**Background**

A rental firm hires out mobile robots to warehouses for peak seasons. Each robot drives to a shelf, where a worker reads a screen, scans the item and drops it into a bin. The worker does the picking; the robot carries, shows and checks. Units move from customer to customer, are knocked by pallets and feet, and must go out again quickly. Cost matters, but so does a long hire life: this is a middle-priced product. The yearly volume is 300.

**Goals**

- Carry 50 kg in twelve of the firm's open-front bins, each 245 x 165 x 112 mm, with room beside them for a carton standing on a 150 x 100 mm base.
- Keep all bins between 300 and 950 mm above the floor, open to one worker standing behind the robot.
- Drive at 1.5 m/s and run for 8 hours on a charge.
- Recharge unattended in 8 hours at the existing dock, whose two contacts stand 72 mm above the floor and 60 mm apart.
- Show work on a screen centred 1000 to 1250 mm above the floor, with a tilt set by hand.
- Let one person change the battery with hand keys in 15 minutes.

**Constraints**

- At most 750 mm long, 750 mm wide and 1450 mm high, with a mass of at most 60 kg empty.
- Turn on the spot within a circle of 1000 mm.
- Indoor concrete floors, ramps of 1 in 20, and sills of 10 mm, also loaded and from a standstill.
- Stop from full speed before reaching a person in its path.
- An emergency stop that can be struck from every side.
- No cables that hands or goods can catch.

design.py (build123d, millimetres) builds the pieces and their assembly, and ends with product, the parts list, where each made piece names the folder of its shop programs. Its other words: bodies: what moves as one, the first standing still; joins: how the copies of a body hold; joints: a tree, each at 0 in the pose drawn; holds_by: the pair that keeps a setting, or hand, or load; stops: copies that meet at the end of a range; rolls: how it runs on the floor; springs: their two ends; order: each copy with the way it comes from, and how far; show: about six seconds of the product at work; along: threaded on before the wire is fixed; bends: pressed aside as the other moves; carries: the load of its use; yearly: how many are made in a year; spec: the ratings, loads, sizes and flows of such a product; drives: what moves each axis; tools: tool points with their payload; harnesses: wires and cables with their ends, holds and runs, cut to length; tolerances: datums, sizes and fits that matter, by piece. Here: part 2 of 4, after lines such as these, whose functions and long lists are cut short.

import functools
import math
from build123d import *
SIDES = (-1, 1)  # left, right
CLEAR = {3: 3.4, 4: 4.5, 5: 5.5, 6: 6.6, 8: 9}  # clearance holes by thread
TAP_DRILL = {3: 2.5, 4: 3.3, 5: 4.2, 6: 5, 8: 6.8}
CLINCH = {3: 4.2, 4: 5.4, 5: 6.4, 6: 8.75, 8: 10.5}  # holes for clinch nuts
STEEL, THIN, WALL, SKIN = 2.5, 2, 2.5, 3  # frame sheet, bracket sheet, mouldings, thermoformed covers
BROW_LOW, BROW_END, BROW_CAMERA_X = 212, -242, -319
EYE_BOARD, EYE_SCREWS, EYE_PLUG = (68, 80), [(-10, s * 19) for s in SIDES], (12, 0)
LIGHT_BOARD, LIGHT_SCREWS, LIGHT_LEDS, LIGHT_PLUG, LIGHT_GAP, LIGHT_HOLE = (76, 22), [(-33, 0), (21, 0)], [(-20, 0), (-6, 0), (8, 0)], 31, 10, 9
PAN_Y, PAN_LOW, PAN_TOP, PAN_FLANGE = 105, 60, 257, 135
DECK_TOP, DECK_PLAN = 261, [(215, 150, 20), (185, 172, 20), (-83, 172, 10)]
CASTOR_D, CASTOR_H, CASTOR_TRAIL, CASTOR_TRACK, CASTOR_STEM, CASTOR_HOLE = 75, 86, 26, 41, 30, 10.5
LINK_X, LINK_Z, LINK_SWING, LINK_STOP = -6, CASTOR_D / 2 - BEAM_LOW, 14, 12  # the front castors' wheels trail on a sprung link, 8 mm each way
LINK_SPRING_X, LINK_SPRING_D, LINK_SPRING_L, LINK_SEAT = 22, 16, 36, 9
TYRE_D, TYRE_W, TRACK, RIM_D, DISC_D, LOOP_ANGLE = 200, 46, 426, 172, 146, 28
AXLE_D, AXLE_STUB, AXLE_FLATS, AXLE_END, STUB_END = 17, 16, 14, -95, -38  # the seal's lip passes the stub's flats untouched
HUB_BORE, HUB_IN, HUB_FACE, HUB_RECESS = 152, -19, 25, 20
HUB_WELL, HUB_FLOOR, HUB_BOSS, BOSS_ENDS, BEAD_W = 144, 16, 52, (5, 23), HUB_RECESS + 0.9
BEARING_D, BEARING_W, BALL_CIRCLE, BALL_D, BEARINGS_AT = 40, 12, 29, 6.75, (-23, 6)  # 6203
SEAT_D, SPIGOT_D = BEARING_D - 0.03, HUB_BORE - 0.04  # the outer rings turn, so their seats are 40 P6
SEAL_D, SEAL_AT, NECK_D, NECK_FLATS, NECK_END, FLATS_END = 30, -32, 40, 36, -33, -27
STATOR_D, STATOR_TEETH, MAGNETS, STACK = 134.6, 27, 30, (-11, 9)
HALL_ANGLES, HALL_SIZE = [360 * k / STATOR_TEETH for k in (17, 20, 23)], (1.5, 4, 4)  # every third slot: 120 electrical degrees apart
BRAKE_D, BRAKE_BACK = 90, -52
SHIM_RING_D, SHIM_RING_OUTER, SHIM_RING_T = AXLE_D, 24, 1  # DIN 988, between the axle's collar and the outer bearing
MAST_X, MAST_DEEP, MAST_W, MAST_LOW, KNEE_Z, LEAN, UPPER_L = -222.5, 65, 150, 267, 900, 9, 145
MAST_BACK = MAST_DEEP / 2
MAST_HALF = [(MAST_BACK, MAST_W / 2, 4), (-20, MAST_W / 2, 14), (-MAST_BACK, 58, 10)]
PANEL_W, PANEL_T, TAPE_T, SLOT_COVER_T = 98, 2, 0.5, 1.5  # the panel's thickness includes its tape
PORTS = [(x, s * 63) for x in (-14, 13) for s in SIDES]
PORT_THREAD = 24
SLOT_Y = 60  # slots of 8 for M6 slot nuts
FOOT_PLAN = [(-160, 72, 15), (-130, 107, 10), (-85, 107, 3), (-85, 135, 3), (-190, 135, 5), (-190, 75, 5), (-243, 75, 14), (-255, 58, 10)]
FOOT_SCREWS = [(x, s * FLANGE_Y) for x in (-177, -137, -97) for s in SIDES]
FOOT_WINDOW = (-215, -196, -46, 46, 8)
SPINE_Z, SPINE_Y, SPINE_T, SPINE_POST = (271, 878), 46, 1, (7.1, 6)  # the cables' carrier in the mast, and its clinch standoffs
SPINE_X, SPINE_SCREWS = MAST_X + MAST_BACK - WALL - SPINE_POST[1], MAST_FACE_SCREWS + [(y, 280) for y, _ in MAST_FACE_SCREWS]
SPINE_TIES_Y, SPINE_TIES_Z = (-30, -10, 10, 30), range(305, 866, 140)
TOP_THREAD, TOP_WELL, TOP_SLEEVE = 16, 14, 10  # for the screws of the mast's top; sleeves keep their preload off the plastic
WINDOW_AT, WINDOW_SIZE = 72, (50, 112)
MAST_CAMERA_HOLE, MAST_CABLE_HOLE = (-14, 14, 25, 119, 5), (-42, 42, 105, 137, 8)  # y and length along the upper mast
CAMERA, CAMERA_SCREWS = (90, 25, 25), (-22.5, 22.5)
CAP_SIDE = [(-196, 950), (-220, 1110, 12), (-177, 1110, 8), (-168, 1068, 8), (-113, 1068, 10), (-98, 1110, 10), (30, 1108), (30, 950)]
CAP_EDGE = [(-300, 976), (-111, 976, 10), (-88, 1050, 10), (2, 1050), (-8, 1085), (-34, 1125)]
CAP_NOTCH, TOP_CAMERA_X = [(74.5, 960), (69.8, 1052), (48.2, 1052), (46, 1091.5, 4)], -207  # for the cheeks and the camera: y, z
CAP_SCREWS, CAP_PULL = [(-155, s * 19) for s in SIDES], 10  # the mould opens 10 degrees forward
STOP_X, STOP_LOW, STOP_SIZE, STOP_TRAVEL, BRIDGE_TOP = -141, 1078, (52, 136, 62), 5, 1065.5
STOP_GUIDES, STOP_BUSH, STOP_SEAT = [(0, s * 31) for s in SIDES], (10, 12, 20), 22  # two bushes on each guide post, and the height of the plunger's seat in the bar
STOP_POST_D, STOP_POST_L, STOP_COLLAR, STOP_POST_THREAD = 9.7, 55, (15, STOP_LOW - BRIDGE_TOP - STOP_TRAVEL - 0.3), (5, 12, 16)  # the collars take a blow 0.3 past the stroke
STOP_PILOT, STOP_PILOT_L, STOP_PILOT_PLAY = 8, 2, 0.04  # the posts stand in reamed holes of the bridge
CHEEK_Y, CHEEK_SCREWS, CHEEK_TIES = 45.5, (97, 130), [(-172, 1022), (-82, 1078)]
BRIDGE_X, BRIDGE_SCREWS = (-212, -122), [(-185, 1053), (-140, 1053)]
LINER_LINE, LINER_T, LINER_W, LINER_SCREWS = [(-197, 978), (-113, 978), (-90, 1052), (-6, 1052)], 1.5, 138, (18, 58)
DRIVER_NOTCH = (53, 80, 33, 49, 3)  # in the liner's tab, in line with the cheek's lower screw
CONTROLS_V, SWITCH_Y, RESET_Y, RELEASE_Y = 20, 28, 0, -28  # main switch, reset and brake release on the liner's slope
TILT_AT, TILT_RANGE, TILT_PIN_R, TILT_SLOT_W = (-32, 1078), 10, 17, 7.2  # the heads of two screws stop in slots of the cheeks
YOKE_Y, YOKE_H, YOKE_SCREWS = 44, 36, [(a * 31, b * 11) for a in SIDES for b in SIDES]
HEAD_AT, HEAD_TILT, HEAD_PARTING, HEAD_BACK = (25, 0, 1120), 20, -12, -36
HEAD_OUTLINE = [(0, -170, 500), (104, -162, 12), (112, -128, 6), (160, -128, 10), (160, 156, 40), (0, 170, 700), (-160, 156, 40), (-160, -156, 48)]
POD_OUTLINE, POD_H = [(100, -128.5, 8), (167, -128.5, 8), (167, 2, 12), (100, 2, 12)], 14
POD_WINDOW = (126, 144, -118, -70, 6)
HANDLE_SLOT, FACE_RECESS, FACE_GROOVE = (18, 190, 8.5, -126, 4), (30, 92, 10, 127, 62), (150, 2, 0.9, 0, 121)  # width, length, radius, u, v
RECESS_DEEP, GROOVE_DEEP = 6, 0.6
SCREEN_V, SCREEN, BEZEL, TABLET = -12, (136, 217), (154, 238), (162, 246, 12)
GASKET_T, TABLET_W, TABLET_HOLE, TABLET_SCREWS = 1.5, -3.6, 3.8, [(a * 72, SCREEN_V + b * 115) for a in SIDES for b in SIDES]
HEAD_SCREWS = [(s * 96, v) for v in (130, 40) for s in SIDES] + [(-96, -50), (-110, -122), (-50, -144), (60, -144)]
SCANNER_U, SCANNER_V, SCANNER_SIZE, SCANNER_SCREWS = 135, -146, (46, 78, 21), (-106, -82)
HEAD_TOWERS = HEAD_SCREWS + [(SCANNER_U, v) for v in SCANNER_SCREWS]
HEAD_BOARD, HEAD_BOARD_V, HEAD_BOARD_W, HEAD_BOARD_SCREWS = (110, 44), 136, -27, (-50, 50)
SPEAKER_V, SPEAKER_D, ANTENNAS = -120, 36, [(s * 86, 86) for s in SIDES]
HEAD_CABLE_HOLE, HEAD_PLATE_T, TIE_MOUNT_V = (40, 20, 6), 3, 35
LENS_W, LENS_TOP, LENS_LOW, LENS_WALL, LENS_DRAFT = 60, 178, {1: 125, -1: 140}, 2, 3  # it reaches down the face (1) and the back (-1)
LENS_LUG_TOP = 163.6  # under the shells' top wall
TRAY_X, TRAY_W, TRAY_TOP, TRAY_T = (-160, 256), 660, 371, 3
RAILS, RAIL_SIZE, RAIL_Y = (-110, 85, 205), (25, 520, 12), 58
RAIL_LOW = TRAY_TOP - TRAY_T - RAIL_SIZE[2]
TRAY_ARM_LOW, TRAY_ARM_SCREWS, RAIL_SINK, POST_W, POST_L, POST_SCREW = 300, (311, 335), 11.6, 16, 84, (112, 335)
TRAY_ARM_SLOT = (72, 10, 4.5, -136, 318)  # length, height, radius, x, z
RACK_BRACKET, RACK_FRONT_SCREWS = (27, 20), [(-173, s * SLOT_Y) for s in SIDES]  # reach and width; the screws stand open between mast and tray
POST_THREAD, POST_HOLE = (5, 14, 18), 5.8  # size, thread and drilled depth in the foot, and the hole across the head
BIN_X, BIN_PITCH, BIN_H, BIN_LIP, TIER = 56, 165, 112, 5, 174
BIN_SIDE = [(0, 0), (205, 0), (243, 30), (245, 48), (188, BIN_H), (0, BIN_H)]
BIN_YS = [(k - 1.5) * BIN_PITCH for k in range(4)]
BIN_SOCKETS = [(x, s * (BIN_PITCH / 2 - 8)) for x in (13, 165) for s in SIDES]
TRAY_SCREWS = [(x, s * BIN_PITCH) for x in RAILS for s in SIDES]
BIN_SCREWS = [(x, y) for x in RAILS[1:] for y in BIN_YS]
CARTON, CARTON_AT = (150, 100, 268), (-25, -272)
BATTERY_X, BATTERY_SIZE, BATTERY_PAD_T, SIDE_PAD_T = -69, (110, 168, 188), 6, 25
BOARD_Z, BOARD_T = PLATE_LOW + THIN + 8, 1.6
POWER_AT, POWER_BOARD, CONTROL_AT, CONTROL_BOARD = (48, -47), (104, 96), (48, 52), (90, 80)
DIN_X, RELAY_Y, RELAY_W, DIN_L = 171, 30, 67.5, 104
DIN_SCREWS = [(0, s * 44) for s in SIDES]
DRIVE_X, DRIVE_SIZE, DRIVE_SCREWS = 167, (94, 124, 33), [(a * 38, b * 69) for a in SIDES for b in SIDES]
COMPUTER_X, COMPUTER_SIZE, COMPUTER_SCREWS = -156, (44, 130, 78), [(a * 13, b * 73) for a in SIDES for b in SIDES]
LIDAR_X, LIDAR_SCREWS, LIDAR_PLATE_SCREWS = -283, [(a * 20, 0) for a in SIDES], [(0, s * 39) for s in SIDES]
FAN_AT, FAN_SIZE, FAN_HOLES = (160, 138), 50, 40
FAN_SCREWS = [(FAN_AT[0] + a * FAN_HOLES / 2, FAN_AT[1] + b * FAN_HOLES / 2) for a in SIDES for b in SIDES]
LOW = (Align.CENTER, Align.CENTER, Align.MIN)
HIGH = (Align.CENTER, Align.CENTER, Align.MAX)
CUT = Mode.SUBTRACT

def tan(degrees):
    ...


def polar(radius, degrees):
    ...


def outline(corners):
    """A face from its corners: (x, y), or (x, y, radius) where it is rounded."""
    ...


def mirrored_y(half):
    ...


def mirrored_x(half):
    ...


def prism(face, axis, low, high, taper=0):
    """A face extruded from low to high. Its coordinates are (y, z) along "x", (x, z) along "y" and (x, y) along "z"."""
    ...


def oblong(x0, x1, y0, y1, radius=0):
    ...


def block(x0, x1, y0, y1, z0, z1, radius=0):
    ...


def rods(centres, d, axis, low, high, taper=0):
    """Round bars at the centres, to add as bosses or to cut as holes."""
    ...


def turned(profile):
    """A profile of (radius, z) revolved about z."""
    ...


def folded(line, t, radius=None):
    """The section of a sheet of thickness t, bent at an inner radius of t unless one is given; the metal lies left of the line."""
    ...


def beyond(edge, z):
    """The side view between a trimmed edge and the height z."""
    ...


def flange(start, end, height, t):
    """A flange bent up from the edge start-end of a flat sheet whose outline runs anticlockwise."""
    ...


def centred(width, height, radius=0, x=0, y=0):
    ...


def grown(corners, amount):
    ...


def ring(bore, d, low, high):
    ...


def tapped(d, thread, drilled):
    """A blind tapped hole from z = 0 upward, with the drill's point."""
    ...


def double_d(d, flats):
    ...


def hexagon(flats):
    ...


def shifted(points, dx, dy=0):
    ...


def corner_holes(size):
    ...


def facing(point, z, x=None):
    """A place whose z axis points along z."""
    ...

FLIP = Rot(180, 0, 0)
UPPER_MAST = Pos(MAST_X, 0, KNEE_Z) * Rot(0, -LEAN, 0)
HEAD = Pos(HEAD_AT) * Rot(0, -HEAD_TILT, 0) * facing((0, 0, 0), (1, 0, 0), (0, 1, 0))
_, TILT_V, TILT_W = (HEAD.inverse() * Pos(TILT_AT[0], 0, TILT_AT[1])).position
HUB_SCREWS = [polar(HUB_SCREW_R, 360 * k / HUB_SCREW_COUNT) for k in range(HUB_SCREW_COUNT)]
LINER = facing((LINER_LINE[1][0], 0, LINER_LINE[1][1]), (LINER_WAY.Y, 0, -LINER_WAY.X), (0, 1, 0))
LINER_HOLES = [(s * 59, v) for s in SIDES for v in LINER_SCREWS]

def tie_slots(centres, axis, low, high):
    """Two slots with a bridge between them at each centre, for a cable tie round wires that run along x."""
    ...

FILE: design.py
PLATE_BORE = [(SEAT_D / 2 + 0.5, -11), (SEAT_D / 2, -11.5), (SEAT_D / 2, BEARINGS_AT[0]), (17, BEARINGS_AT[0]), (17, -24.5), (SEAL_D / 2 + 0.5, -24.5),
              (SEAL_D / 2, -25), (SEAL_D / 2, SEAL_AT), (12, SEAL_AT), (12, NECK_END)]
PLATE_OUTSIDE = [(NECK_D / 2 - 0.5, NECK_END), (NECK_D / 2, NECK_END + 0.5), (NECK_D / 2, -26), (26, -26), (29, -23), (RIM_D / 2, -23)]
PLATE_INSIDE = [(RIM_D / 2, HUB_IN), (SPIGOT_D / 2, HUB_IN), (SPIGOT_D / 2, -17), (SPIGOT_D / 2 - 0.5, -16.5), (25, -16.5), (25, -11.5), (24.5, -11)]


def make_side_plate():
    with BuildPart() as plate:
        add(turned(PLATE_BORE + PLATE_OUTSIDE + PLATE_INSIDE))
        add([block(-25, 25, *sorted((s * NECK_FLATS / 2, s * 25)), NECK_END, FLATS_END) for s in SIDES], mode=CUT)  # flats that drive the brake disc
        add(rods(HUB_SCREWS, CLEAR[4], "z", -23, HUB_IN), mode=CUT)
    return plate.part


def disc_skin(inset):
    r = DISC_D / 2 - inset
    return turned([(0, 10), (r, 10), (r, HUB_RECESS), (r - 0.15, 26.5 - inset, 3 - inset), (50, 28 - inset, 200), (0, 28 - inset)])


def make_wheel_disc():
    """The bead on its skirt snaps into the hub's groove, and the hub shows through the looped slot."""
    with BuildPart() as disc:
        add(disc_skin(0))
        add(turned([(DISC_D / 2 - 1, HUB_RECESS), (DISC_D / 2 + 0.1, HUB_RECESS), (DISC_D / 2 + 0.6, BEAD_W), (DISC_D / 2 + 0.6, BEAD_W + 0.8), (DISC_D / 2 - 1, HUB_RECESS + 2.8)]))
        add(disc_skin(2), mode=CUT)
        split(bisect_by=Plane.XY.offset(HUB_RECESS))
        split(bisect_by=Plane.XZ.offset(DISC_D / 2 + 0.05), keep=Keep.BOTTOM)  # a flat on the bead takes the gate
        with BuildSketch(Plane.XY.offset(22)):
            add(outline(oblong(-16, 16, -6, 120, 16)))
            add(outline(oblong(-9, 9, 1, 130, 9)), mode=CUT)
            Circle(DISC_D / 2 - 4, mode=Mode.INTERSECT)
        extrude(amount=10, mode=CUT)
    return disc.part


def make_motor_axle():
    """A cone leads seal and bearing from the stub onto the journal."""
    stub, journal = AXLE_STUB / 2, AXLE_D / 2
    with BuildPart() as axle:
        add(turned([(5, AXLE_END), (stub - 0.5, AXLE_END), (stub, AXLE_END + 0.5), (stub, STUB_END), (journal, STUB_END + 2), (journal, -11), (11, -11), (11, 5),
                    (journal, 5), (journal, 17.5), (8, 18), (0, 18), (0, 0), (5, 0)]))
        add([block(-10, 10, *sorted((s * AXLE_FLATS / 2, s * 10)), AXLE_END, STUB_END) for s in SIDES], mode=CUT)
        add(rods([(0, -6.5)], 7, "y", 0, 12), mode=CUT)  # the leads enter the bore here
    return axle.part


def hall_sensors(low):
    """They stand in notches of the tooth tips, and face the magnets across the air gap."""
    face = STATOR_D / 2
    return [Rot(0, 0, a) * block(face - HALL_SIZE[0], face, -HALL_SIZE[1] / 2, HALL_SIZE[1] / 2, low, STACK[0] + HALL_SIZE[2]) for a in HALL_ANGLES]


def make_stator_core():
    with BuildPart() as core:
        add(turned([(11, -2.5), (46, -2.5), (46, STACK[0]), (STATOR_D / 2, STACK[0]), (STATOR_D / 2, STACK[1]), (46, STACK[1]), (46, 0.5), (16, 0.5), (16, 4), (11, 4)]))
        with BuildSketch(Plane.XY.offset(STACK[0])):
            with PolarLocations(0, STATOR_TEETH):
                add(outline(mirrored_y([(69, 1), (65, 1), (64.2, 4.8), (51, 3.3)])))
        extrude(amount=STACK[1] - STACK[0], mode=CUT)
        add(hall_sensors(STACK[0]), mode=CUT)
    return core.part


def make_stator_winding():
    """A coil round each tooth, the ring that links them, and the leads through the axle."""
    with BuildPart() as coil:
        add(prism(oblong(-5.6, 5.6, STACK[0] - 3.5, STACK[1] + 3.5, 3), "x", 52, 63.5))
        add(prism(oblong(-2.75, 2.75, *STACK), "x", 52, 63.5), mode=CUT)
    with BuildPart() as winding:
        add(ring(100, 106, STACK[0] - 3, STACK[0] - 0.5))
        with PolarLocations(0, STATOR_TEETH, start_angle=180 / STATOR_TEETH):
            add(coil.part)
        add(prism(folded([(51, -11.4), (44, -11.4), (38, -5.5), (-1, -5.5), (-1, AXLE_END + 2)], 2), "x", -2.5, 2.5))
    return winding.part


def make_magnet_ring():
    with BuildPart() as rotor:
        add(ring(142, HUB_BORE - 0.06, STACK[0] - 1, STACK[1] + 1))
        with BuildSketch(Plane.XY.offset(STACK[0])):
            with PolarLocations(70, MAGNETS):
                Rectangle(4, 12.5)
        extrude(amount=STACK[1] - STACK[0])
    return rotor.part


def make_bearing_outer_ring():
    """With its seals and its balls, which run in the inner ring's groove."""
    with BuildPart() as race:
        add(turned([(12.3, 0.3), (16.5, 0.3), (16.5, 0), (BEARING_D / 2, 0, 0.6), (BEARING_D / 2, BEARING_W, 0.6), (16.5, BEARING_W), (16.5, BEARING_W - 0.3), (12.3, BEARING_W - 0.3)]))
        with Locations((0, 0, BEARING_W / 2)):
            Torus(BALL_CIRCLE / 2, BALL_D / 2)
    return race.part


def make_bearing_inner_ring():
    with BuildPart() as race:
        add(ring(AXLE_D, 24.4, 0, BEARING_W))
        with Locations((0, 0, BEARING_W / 2)):
            Torus(BALL_CIRCLE / 2, BALL_D / 2 + 0.03, mode=CUT)
    return race.part


def make_shaft_seal():
    return turned([(AXLE_D / 2, SEAL_AT + 4), (10, SEAL_AT), (SEAL_D / 2, SEAL_AT, 0.6), (SEAL_D / 2, SEAL_AT + 7), (13.5, SEAL_AT + 7), (13.5, SEAL_AT + 2), (11, SEAL_AT + 2), (10.5, SEAL_AT + 6), (AXLE_D / 2, SEAL_AT + 5)])


def make_encoder_ring():
    return ring(50.06, 62, -16.5, -12.5)


def make_encoder_reader():
    """The sensor board on the stator with the encoder's chip; its flexible tail crosses the coils to the three Hall sensors."""
    low, high = STACK[0] - 4.2, STACK[0] - 3.6
    with BuildPart() as reader:
        add(ring(STATOR_D - 10, STATOR_D + 0.4, low, high))
        add(prism([(0, 0), *(polar(STATOR_D, a + 4 * k) for k, a in enumerate(HALL_ANGLES, -1))], "z", low, high), mode=Mode.INTERSECT)
        add([*hall_sensors(low), block(-4, 4, -64, -41, low, high), block(-4, 4, -41.6, -41, low, -10)])
        add([block(-16, 16, -42, -27, -10.1, -8.5, 2), block(-12, 12, -41, -35, -8.5, -2.5), block(-3, 3, -32, -27.5, -11.7, -10.1)])
    return reader.part


def make_brake_body():
    with BuildPart() as body:
        add(turned([(0, BRAKE_BACK), (BRAKE_D / 2, BRAKE_BACK, 1), (BRAKE_D / 2, -26.5), (31, -26.5), (31, -28.5), (38, -28.5), (38, -33), (22, -33), (22, STUB_END), (0, STUB_END)]))
        add(prism(double_d(AXLE_STUB + 0.06, AXLE_FLATS + 0.06), "z", BRAKE_BACK, STUB_END), mode=CUT)
    return body.part


def make_brake_disc():
    with BuildPart() as disc:
        add(rods([(0, 0)], 72, "z", -32.8, -28.7))
        add(prism(double_d(NECK_D + 0.1, NECK_FLATS + 0.1), "z", -33, -28), mode=CUT)
    return disc.part


def make_castor_plate():
    """The fixed part: a hexagon plate with the threaded stem above it, and the ball race and the pin below."""
    with BuildPart() as mount:
        add(prism(hexagon(19), "z", -4, 0))
        add(turned([(0, -32), (5, -32), (5, -9), (11, -9), (11, -4), (5, -4), (5, CASTOR_STEM - 1), (4, CASTOR_STEM), (0, CASTOR_STEM)]))
    return mount.part


def make_castor_fork():
    axle = (CASTOR_TRAIL, CASTOR_D / 2 - CASTOR_H)
    with BuildPart() as fork:
        add(rods([(0, 0)], 22, "z", -40, -9.1))
        add([rods([axle], CASTOR_D + 2, "y", *sorted((s * 9.7, s * 32))) for s in SIDES], mode=CUT)
        add([rods([axle], 60, "y", -9.7, 9.7), rods([axle], 8, "y", -27, 27)])
        add(rods([(0, 0)], 10.1, "z", -32.1, 0), mode=CUT)
    return fork.part


def make_sprung_fork():
    """The swivelling part of a front castor: cheeks with the link's pin and stop pin, and a hood over the spring."""
    hood, reach, nose = LINK_Z + LINK_SEAT + LINK_SPRING_L, LINK_SPRING_X + 10, LINK_X - 8
    with BuildPart() as fork:
        add(prism([(nose, -9.1, 2), (reach, -9.1, 2), (reach, hood), (10, hood, 2), (10, LINK_Z - 8, 3), (nose, LINK_Z - 8, 7)], "y", -9.2, 9.2))
        add([block(nose, reach, -4.2, 4.2, LINK_Z - 8, LINK_Z + 20), rods([(0, 0)], 10.1, "z", -32.1, 0)], mode=CUT)
        add([rods([(LINK_X, LINK_Z)], 6, "y", -5, 5), rods([(LINK_X + LINK_STOP, LINK_Z)], 4, "y", -5, 5)])
    return fork.part


def make_castor_link():
    """It carries the axle; the stop pin ends its swing in a wide hole."""
    with BuildPart() as link:
        add(prism(oblong(LINK_X - 8, CASTOR_TRAIL, LINK_Z - LINK_SEAT, LINK_Z + LINK_SEAT, 7), "y", -4, 4))
        add(prism(oblong(LINK_SPRING_X - LINK_SPRING_D / 2, CASTOR_TRAIL + 9, LINK_Z - LINK_SEAT, LINK_Z + LINK_SEAT), "y", -9.7, 9.7))
        add(rods([(CASTOR_TRAIL, LINK_Z)], 8, "y", -27, 27))
        add([rods([(LINK_X, LINK_Z)], 6.1, "y", -5, 5), rods([(LINK_X + LINK_STOP, LINK_Z)], 4 + 4 * polar(LINK_STOP, LINK_SWING / 2)[1], "y", -5, 5)], mode=CUT)
    return link.part


def make_castor_spring():
    return ring(LINK_SPRING_D - 4, LINK_SPRING_D, 0, LINK_SPRING_L)


def make_castor_wheel():
    return turned([(4.05, -10.6), (CASTOR_D / 2, -10.6, 2.5), (CASTOR_D / 2, 10.6, 2.5), (27, 10.6), (27, 9), (9, 9), (9, 10.6), (0, 10.6), (0, 6.6), (4.05, 6.6)])


# Mast


def mast_section():
    """Hollow extrusion: a recess for the front panel, two slots behind and four screw ports."""
    with BuildSketch() as room:
        add(grown(mirrored_y(MAST_HALF), -WALL))
        add(outline(oblong(-40, -MAST_BACK + PANEL_T + WALL, -PANEL_W / 2 - 3, PANEL_W / 2 + 3, 1)), mode=CUT)
        for s in SIDES:
            add(outline(oblong(MAST_BACK - 10.5, 40, *sorted((s * (SLOT_Y - 9.5), s * 80)), 1)), mode=CUT)
        for x, y in PORTS:
            add(outline(oblong(x - 6.5, x + 6.5, *sorted((y - math.copysign(6.5, y), 1.4 * y)), 6.5)), mode=CUT)
        add([outline(oblong(-40, x, *sorted((y, 1.4 * y)))) for x, y in PORTS[:2]], mode=CUT)
    with BuildSketch() as section:
        add(outline(mirrored_y(MAST_HALF)))
        add(room.faces().sort_by(SortBy.AREA)[-1], mode=CUT)
        add(outline(oblong(-40, -MAST_BACK + PANEL_T, -PANEL_W / 2 - 0.5, PANEL_W / 2 + 0.5)), mode=CUT)
        for s in SIDES:
            add([outline(centred(5.5, 14, 0.5, MAST_BACK - 5.25, s * SLOT_Y)), outline(centred(8, 8.2, 0, MAST_BACK, s * SLOT_Y))], mode=CUT)
        with Locations(*PORTS):
            Circle(TAP_DRILL[8] / 2, mode=CUT)
    return section.sketch


def make_mast():
    """Its origin lies at the knee."""
    with BuildPart() as mast:
        add(prism(mast_section(), "z", MAST_LOW - KNEE_Z, 10))
        split(bisect_by=Plane.XY.rotated((0, -LEAN / 2, 0)), keep=Keep.BOTTOM)
        add(rods(PORTS, 8, "z", MAST_LOW - KNEE_Z, MAST_LOW - KNEE_Z + PORT_THREAD), mode=CUT)
        add(rods(shifted(SPINE_SCREWS, 0, -KNEE_Z), CLEAR[4], "x", MAST_BACK - WALL, MAST_BACK), mode=CUT)
    return mast.part


def make_upper_mast():
    with BuildPart() as mast:
        add(prism(mast_section(), "z", -10, UPPER_L))
        split(bisect_by=Plane.XY.rotated((0, LEAN / 2, 0)))
        add([prism(oblong(*MAST_CAMERA_HOLE), "x", -40, -20), prism(oblong(*MAST_CABLE_HOLE), "x", 20, 40)], mode=CUT)
        add(rods([(0, WINDOW_AT + z) for z in CAMERA_SCREWS], CLEAR[3], "x", 20, 40), mode=CUT)
        add(rods(PORTS[2:], 8, "z", UPPER_L - TOP_THREAD, UPPER_L), mode=CUT)
    return mast.part


def make_cable_spine():
    """The mast's four cables are tied to it on the bench, and slide in with it."""
    back, edge = SPINE_X + SPINE_T, SPINE_X - 9
    with BuildPart() as spine:
        add(prism(folded([(edge, -SPINE_Y), (back, -SPINE_Y), (back, SPINE_Y), (edge, SPINE_Y)], SPINE_T, 1.5 * SPINE_T), "z", *SPINE_Z))
        add(rods(SPINE_SCREWS, SPINE_POST[0], "x", SPINE_X, back), mode=CUT)
        add([prism(centred(3.5, 7, 1, y + s * 5, z), "x", SPINE_X, back) for y in SPINE_TIES_Y for z in SPINE_TIES_Z for s in SIDES], mode=CUT)
    return spine.part


def over_knee(x, t, low, high, radius=10):
    """The side view of a strip on the mast's face at x, from the height low to the length high on the upper mast."""
    def line(x, r):
        top = (Rot(0, -LEAN, 0) * Pos(x, 0, high)).position
        return [(x, low - KNEE_Z), (x, x * tan(LEAN / 2), r), (top.X, top.Z)]
    return line(x + t, radius + t) + line(x, radius)[::-1]


def make_mast_panel():
    with BuildPart() as panel:
        add(prism(over_knee(-MAST_BACK, PANEL_T - TAPE_T, MAST_LOW + 1, UPPER_L - 0.5), "y", -PANEL_W / 2, PANEL_W / 2))
        add(Rot(0, -LEAN, 0) * prism(centred(*WINDOW_SIZE, 6, y=WINDOW_AT), "x", -40, -20), mode=CUT)
    return panel.part


def make_panel_tape():
    return prism(over_knee(PANEL_T - TAPE_T - MAST_BACK, TAPE_T, MAST_LOW + 3, UPPER_L - 3, 11.5), "y", -6, 6)


def make_camera_window():
    return prism(grown(centred(*WINDOW_SIZE, 6), -0.2), "z", 0, PANEL_T)


def make_slot_cover():
    return prism(over_knee(MAST_BACK, SLOT_COVER_T, TRAY_TOP - 8, 78), "y", -10, 10)

def mast_top_skin(inset):
    with BuildPart() as skin:
        add(prism(grown(mirrored_y([(MAST_BACK, MAST_W / 2, 9)] + MAST_HALF[1:]), -inset), "z", 0, 12 - inset, 3))
        fillet(skin.faces().sort_by(Axis.Z)[-1].edges(), 7 - inset)
    return skin.part


def top_wells():
    return rods(PORTS[2:], TOP_WELL, "z", WALL, 13, -1)


def make_mast_top():
    """Two hollow pegs find the front screw ports, and two sunk screws go into the rear ones."""
    with BuildPart() as top:
        add(mast_top_skin(0))
        add(mast_top_skin(WALL), mode=CUT)
        add(rods(PORTS[:2], 5.2, "z", -8, 10, -0.7))
        add(rods(PORTS[2:], TOP_WELL + 6, "z", 0, 12, -1) & mast_top_skin(1))
        add([rods(PORTS[:2], 3, "z", -8, 9, 0.7), top_wells(), rods(PORTS[2:], TOP_SLEEVE + 0.4, "z", 0, WALL)], mode=CUT)
    return top.part


def make_mast_foot():
    with BuildPart() as foot:
        add(prism(mirrored_y(FOOT_PLAN), "z", PAN_TOP, MAST_LOW))
        add(prism(oblong(*FOOT_WINDOW), "z", PAN_TOP, MAST_LOW), mode=CUT)  # cable way
        add([rods(shifted(PORTS, MAST_X), CLEAR[8], "z", PAN_TOP, MAST_LOW), rods(FOOT_SCREWS, CLEAR[6], "z", PAN_TOP, MAST_LOW)], mode=CUT)
    return foot.part


def make_slot_nut():
    """Its sprung ball presses on the slot's floor, so that it stays where it is set."""
    with BuildPart() as nut:
        add(block(-8, 12, -6.5, 6.5, -5, 0, 1))
        Hole(3)
        with Locations((8, 0, -3.75)):
            Sphere(1.75)
    return nut.part


# Cap and stop bar


def make_right_cheek():
    """Drawn flat on its inner face: x as the robot's, y upward, flanges toward -z."""
    def spot(place):
        return place.position.X, place.position.Z
    foot = [spot(UPPER_MAST * Pos(MAST_BACK + 2 * STEEL, 0, z)) for z in (CHEEK_SCREWS[1] + 11, CHEEK_SCREWS[0] - 11)]
    tab = [spot(LINER * Pos(0, v, -LINER_T - 2 * STEEL)) for v in (LINER_SCREWS[0] - 9, LINER_SCREWS[1] + 9)]
    x, z = TILT_AT
    with BuildPart() as cheek:
        add(prism([*foot, *tab, (-98, z - 23, 6), (x + 23, z - 23, 22), (x + 23, z + 23, 22), (-94, z + 23, 6), (-109, 1062, 6), (-203, 1062, 3)], "z", 0, STEEL))
        add([flange(*foot, 24, STEEL), flange(*tab, 21, STEEL)])
        add([rods([TILT_AT], 8.2, "z", 0, STEEL), rods(BRIDGE_SCREWS, CLEAR[4], "z", 0, STEEL), *tie_slots(CHEEK_TIES, "z", 0, STEEL)], mode=CUT)
        with BuildSketch():
            SlotArc(Edge.make_three_point_arc(*(Vector(x, z) + Vector(*polar(TILT_PIN_R, 180 + HEAD_TILT + a * TILT_RANGE)) for a in (0, 0.5, 1))), TILT_SLOT_W)
        extrude(amount=STEEL, mode=CUT)
        lay = facing((0, -CHEEK_Y, 0), (0, -1, 0), (1, 0, 0)).inverse()
        add(lay * UPPER_MAST * rods([(-SLOT_Y, z) for z in CHEEK_SCREWS], CLEAR[6], "x", 30, 36), mode=CUT)
        add(lay * LINER * rods(LINER_HOLES[:2], CLINCH[4], "z", -5, 0), mode=CUT)
        add(lay * LINER * prism([(-y, v, r) for y, v, r in oblong(*DRIVER_NOTCH)], "z", -5, 0), mode=CUT)
        mirror(about=Plane.XY, mode=Mode.REPLACE)
    return cheek.part


def make_left_cheek():
    with BuildPart() as cheek:
        add(make_right_cheek())
        mirror(about=Plane.XY, mode=Mode.REPLACE)
    return cheek.part


def make_bridge():
    """It joins the cheeks, and carries the stop switch, the bar's guide posts, the top camera and the cap."""
    with BuildPart() as bridge:
        add(prism(folded([(CHEEK_Y, BRIDGE_TOP - 20), (CHEEK_Y, BRIDGE_TOP), (-CHEEK_Y, BRIDGE_TOP), (-CHEEK_Y, BRIDGE_TOP - 20)], STEEL), "x", *BRIDGE_X))
        add(rods(BRIDGE_SCREWS, CLINCH[4], "y", -50, 50), mode=CUT)
        for centres, d in (([(STOP_X, 0)], 22.3), (shifted(STOP_GUIDES, STOP_X), STOP_PILOT), (CAP_SCREWS, CLINCH[4]), ([(TOP_CAMERA_X, y) for y in CAMERA_SCREWS], CLEAR[3])):
            add(rods(centres, d, "z", BRIDGE_TOP - STEEL, BRIDGE_TOP), mode=CUT)
        add(block(TOP_CAMERA_X + 10, TOP_CAMERA_X + 34, -12, 12, BRIDGE_TOP - STEEL, BRIDGE_TOP, 3), mode=CUT)  # the camera's plug
    return bridge.part


@functools.cache
def cap_skin(inset):
    half = MAST_W / 2 + 2 - inset
    with BuildPart() as skin:
        add(prism(grown(CAP_SIDE, -inset), "y", -100, 100))
        add(prism(mirrored_x([(half, 960), (half - 160 * tan(1.5), 1120)]), "x", -300, 20), mode=Mode.INTERSECT)
        flanks = skin.faces().filter_by(lambda f: abs(f.normal_at().Y) > 0.9)
        fillet([e for f in flanks for e in f.edges() if e.center().Z > 961 and e.center().X < 19], 6 - inset)
    return skin.part


def cap_underside(edge):
    return [prism(beyond([*edge, (100, edge[-1][1])], 880), "y", -150, 150), prism(mirrored_x(CAP_NOTCH), "x", -300, -190)]


def make_cap():
    with BuildPart() as cap:
        add(cap_skin(0))
        add(cap_skin(WALL), mode=CUT)
        add(cap_underside(CAP_EDGE), mode=CUT)
        for (x, y), d in zip([(STOP_X, 0), *shifted(STOP_GUIDES, STOP_X), *CAP_SCREWS], (35, 18, 18, 5, 5)):
            add(Pos(x, y, BRIDGE_TOP + WALL / 2) * Rot(0, -CAP_PULL, 0) * rods([(0, 0)], d, "z", -6, 6), mode=CUT)
    return cap.part


def make_cap_liner():
    with BuildPart() as liner:
        add(prism(folded(LINER_LINE, LINER_T), "y", -LINER_W / 2, LINER_W / 2))
        add(LINER * rods(LINER_HOLES, CLEAR[4], "z", -LINER_T, 0), mode=CUT)
        add(LINER * prism(centred(13, 19.3, 0, SWITCH_Y, CONTROLS_V), "z", -LINER_T, 0), mode=CUT)
        add(LINER * rods([(y, CONTROLS_V) for y in (RESET_Y, RELEASE_Y)], 12.2, "z", -LINER_T, 0), mode=CUT)
    return liner.part


def stop_skin(inset):
    with BuildPart() as skin:
        add(prism(grown(centred(*STOP_SIZE[:2], 20), -inset), "z", 0, STOP_SIZE[2] - inset, 1.5))
        fillet(skin.faces().sort_by(Axis.Z)[-1].edges(), 14 - inset)
    return skin.part


def stop_well():
    return rods([(0, 0)], 8.5, "z", STOP_SEAT + WALL, STOP_SIZE[2], -0.7)


def make_stop_bar(reamed=True):
    """It slides on two posts, and a screw in its well holds it on the switch's plunger."""
    roof = STOP_SIZE[2] - WALL
    with BuildPart() as bar:
        add(stop_skin(0))
        add(stop_skin(WALL), mode=CUT)
        add(prism(mirrored_x([(0.5, STOP_SEAT + 2), (0.9, roof + 1)]), "y", -70, 70) & stop_skin(1))
        add([rods([(0, 0)], 12.5, "z", STOP_SEAT, roof + 1, -0.7), rods(STOP_GUIDES, 16, "z", 0, roof + 1, -0.55)])
        add([stop_well(), rods([(0, 0)], CLEAR[4] + 0.5, "z", STOP_SEAT, STOP_SEAT + WALL), rods(STOP_GUIDES, STOP_BUSH[1] - 0.4, "z", 0, roof, 0.55)], mode=CUT)
        if reamed:
            add(rods(STOP_GUIDES, STOP_BUSH[1], "z", 0, 2 * STOP_BUSH[2] + 1), mode=CUT)
    return bar.part


STOP_POST = [(STOP_POST_D / 2 - 1, STOP_POST_L), (STOP_POST_D / 2, STOP_POST_L - 1), (STOP_POST_D / 2, STOP_COLLAR[1]), (STOP_COLLAR[0] / 2, STOP_COLLAR[1])]
PILOT_R = (STOP_PILOT - STOP_PILOT_PLAY) / 2
STOP_POST_FOOT = [(PILOT_R - 0.3, -STOP_PILOT_L), (PILOT_R, 0.3 - STOP_PILOT_L), (PILOT_R, 0), (STOP_COLLAR[0] / 2, 0)]


def make_stop_post():
    with BuildPart() as post:
        add(turned([(0, STOP_POST_L), *STOP_POST, *STOP_POST_FOOT[::-1], (0, -STOP_PILOT_L)]))
        add(Pos(0, 0, -STOP_PILOT_L) * tapped(*STOP_POST_THREAD), mode=CUT)
    return post.part


def make_stop_switch():
    with BuildPart() as body:
        add(turned([(0, -11), (9.1, -11), (9.1, 11), (14.75, 11, 1), (14.75, 0), (11, 0), (11, -13), (0, -13)]))
    return body.part


PLUNGER_TOP = STOP_LOW + STOP_SEAT - BRIDGE_TOP


def make_stop_plunger():
    with BuildPart() as plunger:
        add(rods([(0, 0)], 18, "z", STOP_TRAVEL - 11, PLUNGER_TOP))
        add(rods([(0, 0)], 4, "z", PLUNGER_TOP - 10, PLUNGER_TOP), mode=CUT)
    return plunger.part


def make_stop_contacts():
    with BuildPart() as contacts:
        add([block(-15, 15, -15, 15, -19, -13, 2)] + [prism(centred(9.7, 38, 1, s * 5), "z", -47, -19) for s in SIDES])
    return contacts.part


# Head


def make_yoke():
    """In the head's frame, about the tilt axis."""
    back = HEAD_BACK - TILT_W
    with BuildPart() as yoke:
        add(prism(folded([(YOKE_Y, -23), (YOKE_Y, back), (-YOKE_Y, back), (-YOKE_Y, -23)], STEEL), "y", -YOKE_H / 2, YOKE_H / 2))
        add(prism(mirrored_x([(YOKE_H / 2, -23, 17), (YOKE_H / 2, back + 1)]), "x", -50, 50), mode=Mode.INTERSECT)
        add([rods([(0, 0)], CLINCH[8], "x", -50, 50), rods([(0, -TILT_PIN_R)], CLINCH[4], "x", -50, 50)], mode=CUT)
        add([rods(YOKE_SCREWS, CLINCH[4], "z", back - STEEL, back), prism(centred(*HEAD_CABLE_HOLE), "z", back - STEEL, back)], mode=CUT)
    return yoke.part


def make_friction_washer():
    return ring(8.4, 26, 0, CHEEK_Y - YOKE_Y)


@functools.cache
def head_skin(inset, side):
    """The half in front of the parting (side 1) or behind it (side -1)."""
    face, pod, draft, edge = (0, POD_H, 4, 7) if side > 0 else (HEAD_BACK, HEAD_BACK + 8, 4, 8)
    with BuildPart() as plate:
        add(prism(grown(HEAD_OUTLINE, -inset), "z", HEAD_PARTING, face - side * inset, draft))
        fillet(plate.faces().sort_by(Axis.Z)[-(side > 0)].edges(), edge - inset)
    with BuildPart() as bulge:
        add(prism(grown(POD_OUTLINE, -inset), "z", HEAD_PARTING, pod - side * inset, 3))
        fillet(bulge.faces().sort_by(Axis.Z)[-(side > 0)].edges(), 5 - inset)
    with BuildPart() as skin:
        add([plate.part, bulge.part])
        add(prism(grown(centred(*HANDLE_SLOT), inset), "z", HEAD_PARTING, face + side, -5), mode=CUT)
        if side > 0:
            add(prism(grown(centred(*FACE_RECESS), inset), "z", -RECESS_DEEP - inset, 1, -5), mode=CUT)
    return skin.part


def lens_patch(side, inset, top):
    return grown(oblong(-LENS_W / 2, LENS_W / 2, LENS_LOW[side], top, 6), -inset)


def lens_notch(side):
    return prism(lens_patch(side, -0.2, LENS_TOP), "z", HEAD_PARTING, 0 if side > 0 else HEAD_BACK, LENS_DRAFT)


def screen_window():
    return prism(centred(*BEZEL, 5, y=SCREEN_V), "z", -WALL, 1, -30)


def scanner_notch():
    half = SCANNER_SIZE[0] / 2
    return Pos(SCANNER_U, 0) * prism(mirrored_x([(half + 1.5, HEAD_PARTING), (half + 0.3, HEAD_PARTING + SCANNER_SIZE[2] + 0.3)]), "y", -150, -120)


TOWERS = [(HEAD_TOWERS, HEAD_PARTING), (TABLET_SCREWS, TABLET_W - TABLET[2])]


def screw_wells():
    return [rods(centres, 6.5, "z", top - WALL, HEAD_BACK, -1) for centres, top in TOWERS]


def nest_ribs():
    """Two ledges and two side stops, which run from the nearest towers to the touch computer and hold it until it is screwed."""
    low, half = SCREEN_V - TABLET[1] / 2 - 0.2, TABLET[0] / 2 + 0.3
    ribs = [oblong(u - 0.6, u + 0.6, v + 4.5, low) for u, v in HEAD_SCREWS[-2:]]
    ribs += [oblong(*sorted((s * half, u - s * 4.5)), v - 0.6, v + 0.6) for s, (u, v) in zip(SIDES, HEAD_SCREWS[2:4])]
    return [prism(rib, "z", HEAD_PARTING, HEAD_BACK + WALL - 0.5, -0.6) for rib in ribs]


def make_head_front():
    with BuildPart() as shell:
        add(head_skin(0, 1))
        add(head_skin(WALL, 1), mode=CUT)
        add(prism(centred(TABLET[0] + 5, TABLET[1] + 5, 7.5, y=SCREEN_V), "z", -8, -2, -1))  # rib round the touch computer
        add(prism(centred(TABLET[0] + 2, TABLET[1] + 2, 6, y=SCREEN_V), "z", -8, -WALL, 1), mode=CUT)
        add(rods(HEAD_SCREWS, 6, "z", HEAD_PARTING, -2, -1))
        add(rods(HEAD_SCREWS, 2.4, "z", HEAD_PARTING, -WALL, 0.7), mode=CUT)
        add([screen_window(), scanner_notch(), lens_notch(1), prism(oblong(*POD_WINDOW), "z", POD_H - WALL, POD_H)], mode=CUT)
        add(prism(centred(*FACE_GROOVE), "z", -GROOVE_DEEP, 0), mode=CUT)
    return shell.part


def make_head_back():
    floor, posts = HEAD_BACK + WALL, [(u, HEAD_BOARD_V) for u in HEAD_BOARD_SCREWS]
    with BuildPart() as shell:
        add(head_skin(0, -1))
        add(head_skin(WALL, -1), mode=CUT)
        add([rods(centres, 10.5, "z", top, floor - 0.5, -1) for centres, top in TOWERS])
        add([*nest_ribs(), rods(posts, 6, "z", HEAD_BOARD_W, floor - 0.5, -1)])
        add([*screw_wells(), rods(posts, 2.3, "z", floor - 0.5, HEAD_BOARD_W)], mode=CUT)
        add([rods(centres, d, "z", top - WALL, top) for (centres, top), d in zip(TOWERS, (CLEAR[3], TABLET_HOLE))], mode=CUT)
        add([rods(shifted(YOKE_SCREWS, 0, TILT_V), CLEAR[4], "z", HEAD_BACK, floor), prism(centred(*HEAD_CABLE_HOLE, y=TILT_V), "z", HEAD_BACK, floor)], mode=CUT)
        add([prism(centred(2.5, 24 - abs(u), 1, u, SPEAKER_V), "z", HEAD_BACK, floor) for u in range(-10, 11, 5)], mode=CUT)  # speaker slots
        add(lens_notch(-1), mode=CUT)
    return shell.part


def lens_skin(inset):
    with BuildPart() as skin:
        for side, face in ((1, 0), (-1, HEAD_BACK)):
            add(prism(lens_patch(side, inset, LENS_TOP + 20), "z", HEAD_PARTING, face - side * inset, LENS_DRAFT))
        add(prism(grown([(100, 0), (LENS_TOP, 0, 10), (LENS_TOP, HEAD_BACK, 20), (100, HEAD_BACK)], -inset), "x", -LENS_W, LENS_W), mode=Mode.INTERSECT)
    return skin.part


def make_status_lens():
    """A hood over the head board's lamps that shows on the face, the top and the back; its two flanges and two lugs are trapped under the shells."""
    front, back, mouth = -WALL - 0.1, HEAD_BACK + WALL + 0.1, HEAD_BOARD_V + HEAD_BOARD[1] / 2 + 2
    with BuildPart() as hood:
        add(lens_skin(0))
        add([prism(lens_patch(side, -2, mouth - 5), "z", w, w - side * LENS_WALL) for side, w in ((1, front), (-1, back))])
        add(block(-LENS_W / 2 - 3, LENS_W / 2 + 3, mouth, LENS_LUG_TOP, HEAD_PARTING - 4, HEAD_PARTING + 4))
        add([lens_skin(LENS_WALL), block(-LENS_W, LENS_W, 100, mouth, back + LENS_WALL, front - LENS_WALL)], mode=CUT)
    return hood.part


def make_head_plate():
    with BuildPart() as plate:
        add(prism(centred(140, 190, 8), "z", 0, HEAD_PLATE_T))
        add([rods(shifted(YOKE_SCREWS, 0, TILT_V), CLEAR[4], "z", 0, HEAD_PLATE_T), prism(centred(*HEAD_CABLE_HOLE, y=TILT_V), "z", 0, HEAD_PLATE_T)], mode=CUT)
    return plate.part


def make_screen_gasket():
    with BuildPart() as gasket:
        add(prism(centred(*TABLET[:2], 5), "z", 0, GASKET_T))
        add(prism(centred(*BEZEL, 5), "z", 0, GASKET_T), mode=CUT)
    return gasket.part


def make_touch_computer():
    with BuildPart() as tablet:
        add(prism(centred(*TABLET[:2], 5), "z", -TABLET[2], 0))
        add(prism(grown(centred(*SCREEN), 1), "z", -1, 0), mode=CUT)
        add(rods(shifted(TABLET_SCREWS, 0, -SCREEN_V), 3, "z", -TABLET[2], 7 - TABLET[2]), mode=CUT)
    return tablet.part


def make_speaker():
    return turned([(0, 2), (SPEAKER_D / 2 - 3, 0), (SPEAKER_D / 2, 0), (SPEAKER_D / 2, 3), (9, 4), (9, 7), (0, 7)])


def make_scanner():
    with BuildPart() as scanner:
        add(prism(centred(SCANNER_SIZE[0], SCANNER_SIZE[2], 3, y=SCANNER_SIZE[2] / 2), "y", 0, SCANNER_SIZE[1]))
        add(prism(centred(34, 13, 3, y=SCANNER_SIZE[2] / 2), "y", 0, 3), mode=CUT)  # reading window
        add(rods([(0, v - SCANNER_V) for v in SCANNER_SCREWS], 3, "z", 0, 8), mode=CUT)
    return scanner.part


# Tray and bins


def make_tray():
    with BuildPart() as tray:
        add(block(*TRAY_X, -TRAY_W / 2, TRAY_W / 2, -TRAY_T, 0, 12))
        add(rods(TRAY_SCREWS + BIN_SCREWS, CLEAR[5], "z", -TRAY_T, 0), mode=CUT)
    return tray.part


def make_tray_rail():
    with BuildPart() as rail:
        Box(*RAIL_SIZE, align=HIGH)
        add(rods([(0, y) for y in BIN_YS + [-BIN_PITCH, BIN_PITCH]], 5, "z", -RAIL_SIZE[2], 0), mode=CUT)
        with Locations(*[(0, s * RAIL_Y) for s in SIDES]):
            CounterSinkHole(CLEAR[5] / 2, RAIL_SINK / 2, counter_sink_angle=90)
    return rail.part


def make_rack_bracket():
    """It stays on the mast when the rack is lifted off."""
    x, top = MAST_X + MAST_BACK, RAIL_LOW - STEEL
    with BuildPart() as bracket:
        add(prism(folded([(x + RACK_BRACKET[0], top), (x, top), (x, TRAY_ARM_LOW)], STEEL), "y", -RACK_BRACKET[1] / 2, RACK_BRACKET[1] / 2))
        add(rods([(0, z) for z in TRAY_ARM_SCREWS], CLEAR[6], "x", x, x + STEEL), mode=CUT)
        add(rods([(RACK_FRONT_SCREWS[0][0], 0)], CLINCH[5], "z", top - STEEL, top), mode=CUT)
    return bracket.part


def make_right_tray_arm():
    """Drawn flat on its outer face: x as the robot's, y upward, its flange toward +z."""
    x, top = MAST_X + MAST_BACK + 1, RAIL_LOW - 2 * STEEL
    seat = [(RAILS[-1] + 13, top), (x, top)]
    with BuildPart() as arm:
        add(prism([(x, TRAY_ARM_LOW, 3), (-20, TRAY_ARM_LOW, 30), (RAILS[-1] + 13, top - 15, 5), *seat], "z", 0, STEEL))
        add(flange(*seat, 29, STEEL))
        add(rods([(RACK_FRONT_SCREWS[0][0], MAST_W / 2 - SLOT_Y)], CLEAR[6], "y", top, RAIL_LOW), mode=CUT)
        add([rods([(at, MAST_W / 2 - RAIL_Y) for at in RAILS], CLINCH[5], "y", top, RAIL_LOW), rods([POST_SCREW], CLINCH[5], "z", 0, STEEL)], mode=CUT)
        add(prism(centred(*TRAY_ARM_SLOT), "z", 0, STEEL), mode=CUT)
    return arm.part


def make_left_tray_arm():
    with BuildPart() as arm:
        add(make_right_tray_arm())
        mirror(about=Plane.XY, mode=Mode.REPLACE)
    return arm.part


def make_tray_post():
    with BuildPart() as post:
        add(prism(centred(POST_W, POST_W, 1), "z", 0, POST_L))
        add([tapped(*POST_THREAD), rods([(0, POST_SCREW[1] - DECK_TOP)], POST_HOLE, "y", -POST_W, POST_W)], mode=CUT)
    return post.part


def make_bin(drilled=False):
    half = BIN_PITCH / 2 - 1
    with BuildPart() as tub:
        add(prism(BIN_SIDE, "y", -half, half))
        add(prism([(2, 2), (204, 2), (241, 31), (243, 49), (243, 120), (2, 120)], "y", 13 - half, half - 13), mode=CUT)
        add(prism([(24, 2), (154, 2), (154, 120), (24, 120)], "y", 8 - half, half - 8), mode=CUT)
        add(prism([(176, 2), (204, 2), (241, 31), (243, 49), (243, 120), (176, 120)], "y", 8 - half, half - 8), mode=CUT)
        for s in SIDES:  # panels between the rim and the columns
            span = sorted((s * (half - 6), s * half))
            add([prism(oblong(22, 156, -1, BIN_H - 6), "y", *span), prism([(174, -1), (250, -1), (250, 34), (186, BIN_H - 6), (174, BIN_H - 6)], "y", *span)], mode=CUT)
        add([prism(centred(12, 7, 1, *p), "z", z, z + 14) for p in BIN_SOCKETS for z in (0, BIN_H - 14)], mode=CUT)
        if drilled:  # the lowest bins are drilled for their screws
            add(rods([(x - BIN_X, 0) for x in RAILS[1:]], CLEAR[5], "z", 0, 2), mode=CUT)
        add(prism([(243, 31), (246, 31), (247, 46), (244, 46)], "y", -42, 42))  # label holder
        add(prism([(0, BIN_H), (-BIN_LIP, BIN_H), (-BIN_LIP, BIN_H - 6), (2 - BIN_LIP, BIN_H - 6), (2 - BIN_LIP, BIN_H - 2), (0, BIN_H - 2)], "y", -half, half))  # hanging lip
    return tub.part


def make_stacking_post():
    with BuildPart() as post:
        add([prism(centred(16, 11, 2), "z", 0, TIER - BIN_H), prism(centred(12, 7, 1), "z", -12, TIER - BIN_H + 12)])
    return post.part


def make_carton():
    with BuildPart() as carton:
        Box(*CARTON, align=LOW)
        offset(amount=-3, openings=carton.faces().sort_by(Axis.Z)[-1])
    return carton.part


# Boards


def board(size, holes):
    with BuildPart() as laminate:
        add(prism(centred(*size, 2), "z", 0, BOARD_T))
        add(rods(holes, 3.2, "z", 0, BOARD_T), mode=CUT)
    return laminate.part


def make_power_board():
    return board(POWER_BOARD, corner_holes(POWER_BOARD))


def make_control_board():
    return board(CONTROL_BOARD, corner_holes(CONTROL_BOARD))


def make_head_board():
    return board(HEAD_BOARD, [(u, 0) for u in HEAD_BOARD_SCREWS])


def make_light_board():
    return board(LIGHT_BOARD, LIGHT_SCREWS)


def make_eye_board():
    return board(EYE_BOARD, EYE_SCREWS)


# Bought units


def make_battery():
    with BuildPart() as pack:
        Box(*BATTERY_SIZE, align=LOW)
        fillet(pack.edges(), 4)
        add(prism(centred(80, 100, 8), "z", BATTERY_SIZE[2] - 24, BATTERY_SIZE[2]), mode=CUT)
        add(prism(centred(20, 100), "z", BATTERY_SIZE[2] - 7, BATTERY_SIZE[2]))  # sunk handle
    return pack.part


def flanged_case(size, screws, fins):
    """A finned case on a base plate with four holes."""
    with BuildPart() as case:
        add([prism(centred(*size[:2], 2), "z", 0, size[2]), prism(centred(size[0], 2 * screws[-1][1] + 12, 2), "z", 0, 3)])
        add([rods(screws, CLEAR[4], "z", 0, 3), *fins], mode=CUT)
    return case.part


def make_servo_drive():
    return flanged_case(DRIVE_SIZE, DRIVE_SCREWS, [block(x - 2.5, x + 2.5, -70, 70, DRIVE_SIZE[2] - 3, 40) for x in range(-36, 37, 9)])


def make_computer():
    return flanged_case(COMPUTER_SIZE, COMPUTER_SCREWS, [block(COMPUTER_SIZE[0] / 2 - 4, 30, y - 2.5, y + 2.5, 3, 90) for y in range(-54, 55, 9)])


def make_lidar():
    with BuildPart() as lidar:
        add([block(-30, 30, -30, 30, 0, 33, 6), turned([(0, 33), (27, 33), (27, 48), (24, 78), (26, 78), (26, 86, 2), (0, 86)])])
        add(rods(LIDAR_SCREWS, 4, "z", 0, 8), mode=CUT)
    return lidar.part


def make_depth_camera():
    """It looks along -x, and has two tapped holes below and two behind."""
    with BuildPart() as camera:
        add(prism(centred(*CAMERA[:2], 6), "x", -CAMERA[2] / 2, CAMERA[2] / 2))
        add([rods([(0, y) for y in CAMERA_SCREWS], 3, "z", -12.5, -5.5), rods([(y, 0) for y in CAMERA_SCREWS], 3, "x", 5.5, 12.5)], mode=CUT)
    return camera.part


def make_din_rail():
    """Top-hat rail 35 x 7.5 to EN 60715."""
    with BuildPart() as rail:
        add(prism(folded([(-17.5, 6.5), (-13.5, 6.5), (-13.5, 0), (13.5, 0), (13.5, 6.5), (17.5, 6.5)], 1), "y", -DIN_L / 2, DIN_L / 2))
        add(rods(DIN_SCREWS, CLEAR[4], "z", 0, 1), mode=CUT)
    return rail.part


def make_safety_relay():
    with BuildPart() as module:
        add(prism(mirrored_x([(17.6, 7.5), (17.6, 6.4), (17, 6.4), (17.8, 4), (40, 4), (40, 66, 2), (22, 66), (22, 78, 2)]), "y", -RELAY_W / 2, RELAY_W / 2))
    return module.part


def make_fan():
    with BuildPart() as fan:
        add(prism(centred(FAN_SIZE, FAN_SIZE, 4), "z", 0, 15))
        add([ring(22, FAN_SIZE - 3, 0, 15), rods(shifted(FAN_SCREWS, -FAN_AT[0], -FAN_AT[1]), CLEAR[4], "z", 0, 15)], mode=CUT)
        add([Rot(0, 0, 360 * k / 7) * Pos(17, 0, 7.5) * Rot(40, 0, 0) * block(-8, 7, -6, 6, -0.5, 0.5) for k in range(7)])
    return fan.part


def make_fan_guard():
    holes = shifted(FAN_SCREWS, -FAN_AT[0], -FAN_AT[1])
    with BuildPart() as guard:
        add([ring(d - 3, d, 0, 1.5) for d in (14, 26, 38, 49)] + [Rot(0, 0, 45 * s) * block(-26, 26, -1, 1, 0, 1.5) for s in SIDES] + [rods(holes, 8, "z", 0, 1.5)])
        add(rods(holes, CLEAR[4], "z", 0, 1.5), mode=CUT)
    return guard.part


def make_main_switch():
    with BuildPart() as switch:
        add([block(-7.5, 7.5, -10.5, 10.5, 0, 2, 1), block(-6.35, 6.35, -9.5, 9.5, -14, 0), prism([(-8, 2), (8, 2), (8, 5), (-8, 2.5)], "x", -5, 5)])
        add(prism(mirrored_x([(9.4, -7), (10.1, -LINER_T)]), "x", -3, 3))  # snap wings
    return switch.part


def make_push_button():
    return turned([(0, 5), (4, 5, 1), (4, 2), (7.5, 2), (7.5, 0), (6, 0), (6, -LINER_T), (6.5, -LINER_T), (5.8, -6), (5.8, -16), (0, -16)])


def make_tie_mount():
    with BuildPart() as mount:
        add([prism(centred(19, 19, 2), "z", 0, 1.2), prism(centred(6, 9), "z", 0, 4.2)])
        add(prism(centred(6, 5.4), "z", 1.2, 3), mode=CUT)
    return mount.part


def make_grommet():
    return turned([(7.5, -2.5), (9.5, -2.5), (11, -0.5), (11, 0), (10, 0), (10, STEEL), (12.5, STEEL), (12.5, STEEL + 2), (7.5, STEEL + 2)])


def make_edging(opening, t=STEEL):
    with BuildPart() as strip:
        add([prism(grown(opening, lip), "z", low, high) for lip, low, high in ((1, -1.5, 0), (0, 0, t), (2.5, t, t + 1.5))])
        add(prism(grown(opening, -1.5), "z", -2, t + 2), mode=CUT)
    return strip.part


# Standard parts


def screw(head, d, length, key, floor):
    with BuildPart() as part:
        add(turned([*head, (d / 2, -length + 0.12 * d), (0.38 * d, -length), (0, -length)]))
        add(prism(hexagon(key), "z", floor, 10), mode=CUT)
    return part.part


@functools.cache
def make_cap_screw(d, length):
    r = {3: 5.5, 4: 7, 5: 8.5, 6: 10, 8: 13}[d] / 2
    return screw([(0, d), (0.9 * r, d), (r, 0.9 * d), (r, 0), (d / 2, 0)], d, length, 0.8 * d, 0.45 * d)


@functools.cache
def make_button_screw(d, length):
    return screw([(0, 0.55 * d), (0.45 * d, 0.55 * d), (0.95 * d, 0.25 * d, 0.25 * d), (0.95 * d, 0), (d / 2, 0)], d, length, 0.62 * d, 0.2 * d)


@functools.cache
def make_countersunk_screw(d, length):
    return screw([(0, 0), (1.12 * d, 0), (d / 2, -0.62 * d)], d, length, 0.6 * d, -0.4 * d)


@functools.cache
def make_tapping_screw(length):
    return screw([(0, 2.4), (2.75, 2.4, 1), (2.75, 0), (1.45, 0)], 2.9, length, 2, 1.1)


def make_flange_bolt():
    """DIN 6921 M5 x 10."""
    with BuildPart() as bolt:
        add([prism(hexagon(8), "z", 0, 5.4), turned([(0, 1.8), (3.9, 1.8), (5.9, 1), (5.9, 0), (2.5, 0), (2.5, -9.2), (1.9, -10), (0, -10)])])
    return bolt.part


def make_shim_ring():
    with BuildPart() as shim:
        with BuildSketch():
            Circle(SHIM_RING_OUTER / 2)
            Circle(SHIM_RING_D / 2 + 0.03, mode=CUT)  # the hole runs a little over the shaft
        extrude(amount=SHIM_RING_T)
    return shim.part


def make_guide_nut():
    """ISO 4032 M8."""
    d, flats, height = 8, 13, 6.8
    with BuildPart() as nut:
        add(prism(hexagon(flats), "z", 0, height))
        add(rods([(0, 0)], d, "z", 0, height), mode=CUT)
    return nut.part


def make_lock_nut():
    d, flats, body, height = 10, 16, 8.4, 11.4
    with BuildPart() as nut:
        add([prism(hexagon(flats), "z", 0, body), rods([(0, 0)], 0.94 * flats, "z", body, height)])
        add(rods([(0, 0)], d, "z", 0, height), mode=CUT)
    return nut.part


@functools.cache
def make_standoff(d, length):
    """Its stud points down from z = 0."""
    with BuildPart() as standoff:
        add([prism(hexagon({3: 5.5, 4: 7}[d]), "z", 0, length), rods([(0, 0)], d, "z", -2 * d, 0)])
        add(rods([(0, 0)], d, "z", length - 2 * d, length), mode=CUT)
    return standoff.part

def make_clinch_nut(d):
    across, height = {3: (6.3, 1.5), 4: (7.9, 2), 5: (8.7, 2), 6: (11, 4), 8: (12.7, 5.5)}[d]
    return turned([(d / 2, -0.9), (CLINCH[d] / 2, -0.9), (CLINCH[d] / 2, 0), (across / 2, 0), (across / 2, height), (d / 2, height)])


def copies(piece, places):
    return [place * piece for place in places]


def at_height(centres, z, turn=Rot()):
    return [Pos(x, y, z) * turn for x, y in centres]


def on_walls(centres, y):
    return [facing((x, s * y, z), (0, s, 0), (1, 0, 0)) for s in SIDES for x, z in centres]


BROW_CAMERA = Pos(BROW_CAMERA_X, 0, BROW_LOW + CAMERA[1] / 2)
MAST_CAMERA = UPPER_MAST * Pos(MAST_BACK - WALL - 30 - CAMERA[2] / 2, 0, WINDOW_AT) * Rot(90, 0, 0)
TOP_CAMERA = Pos(TOP_CAMERA_X, 0, BRIDGE_TOP + CAMERA[1] / 2)
YOKE = HEAD * Pos(0, TILT_V, TILT_W)


def turned_in(places):
    return [place * FLIP for place in places]


def left_and_right(piece, d, places):
    return [(f"{side} {piece}-1", d, [p for p in places if s * p.position.Y > 0]) for s, side in zip(SIDES, ("Left", "Right"))]
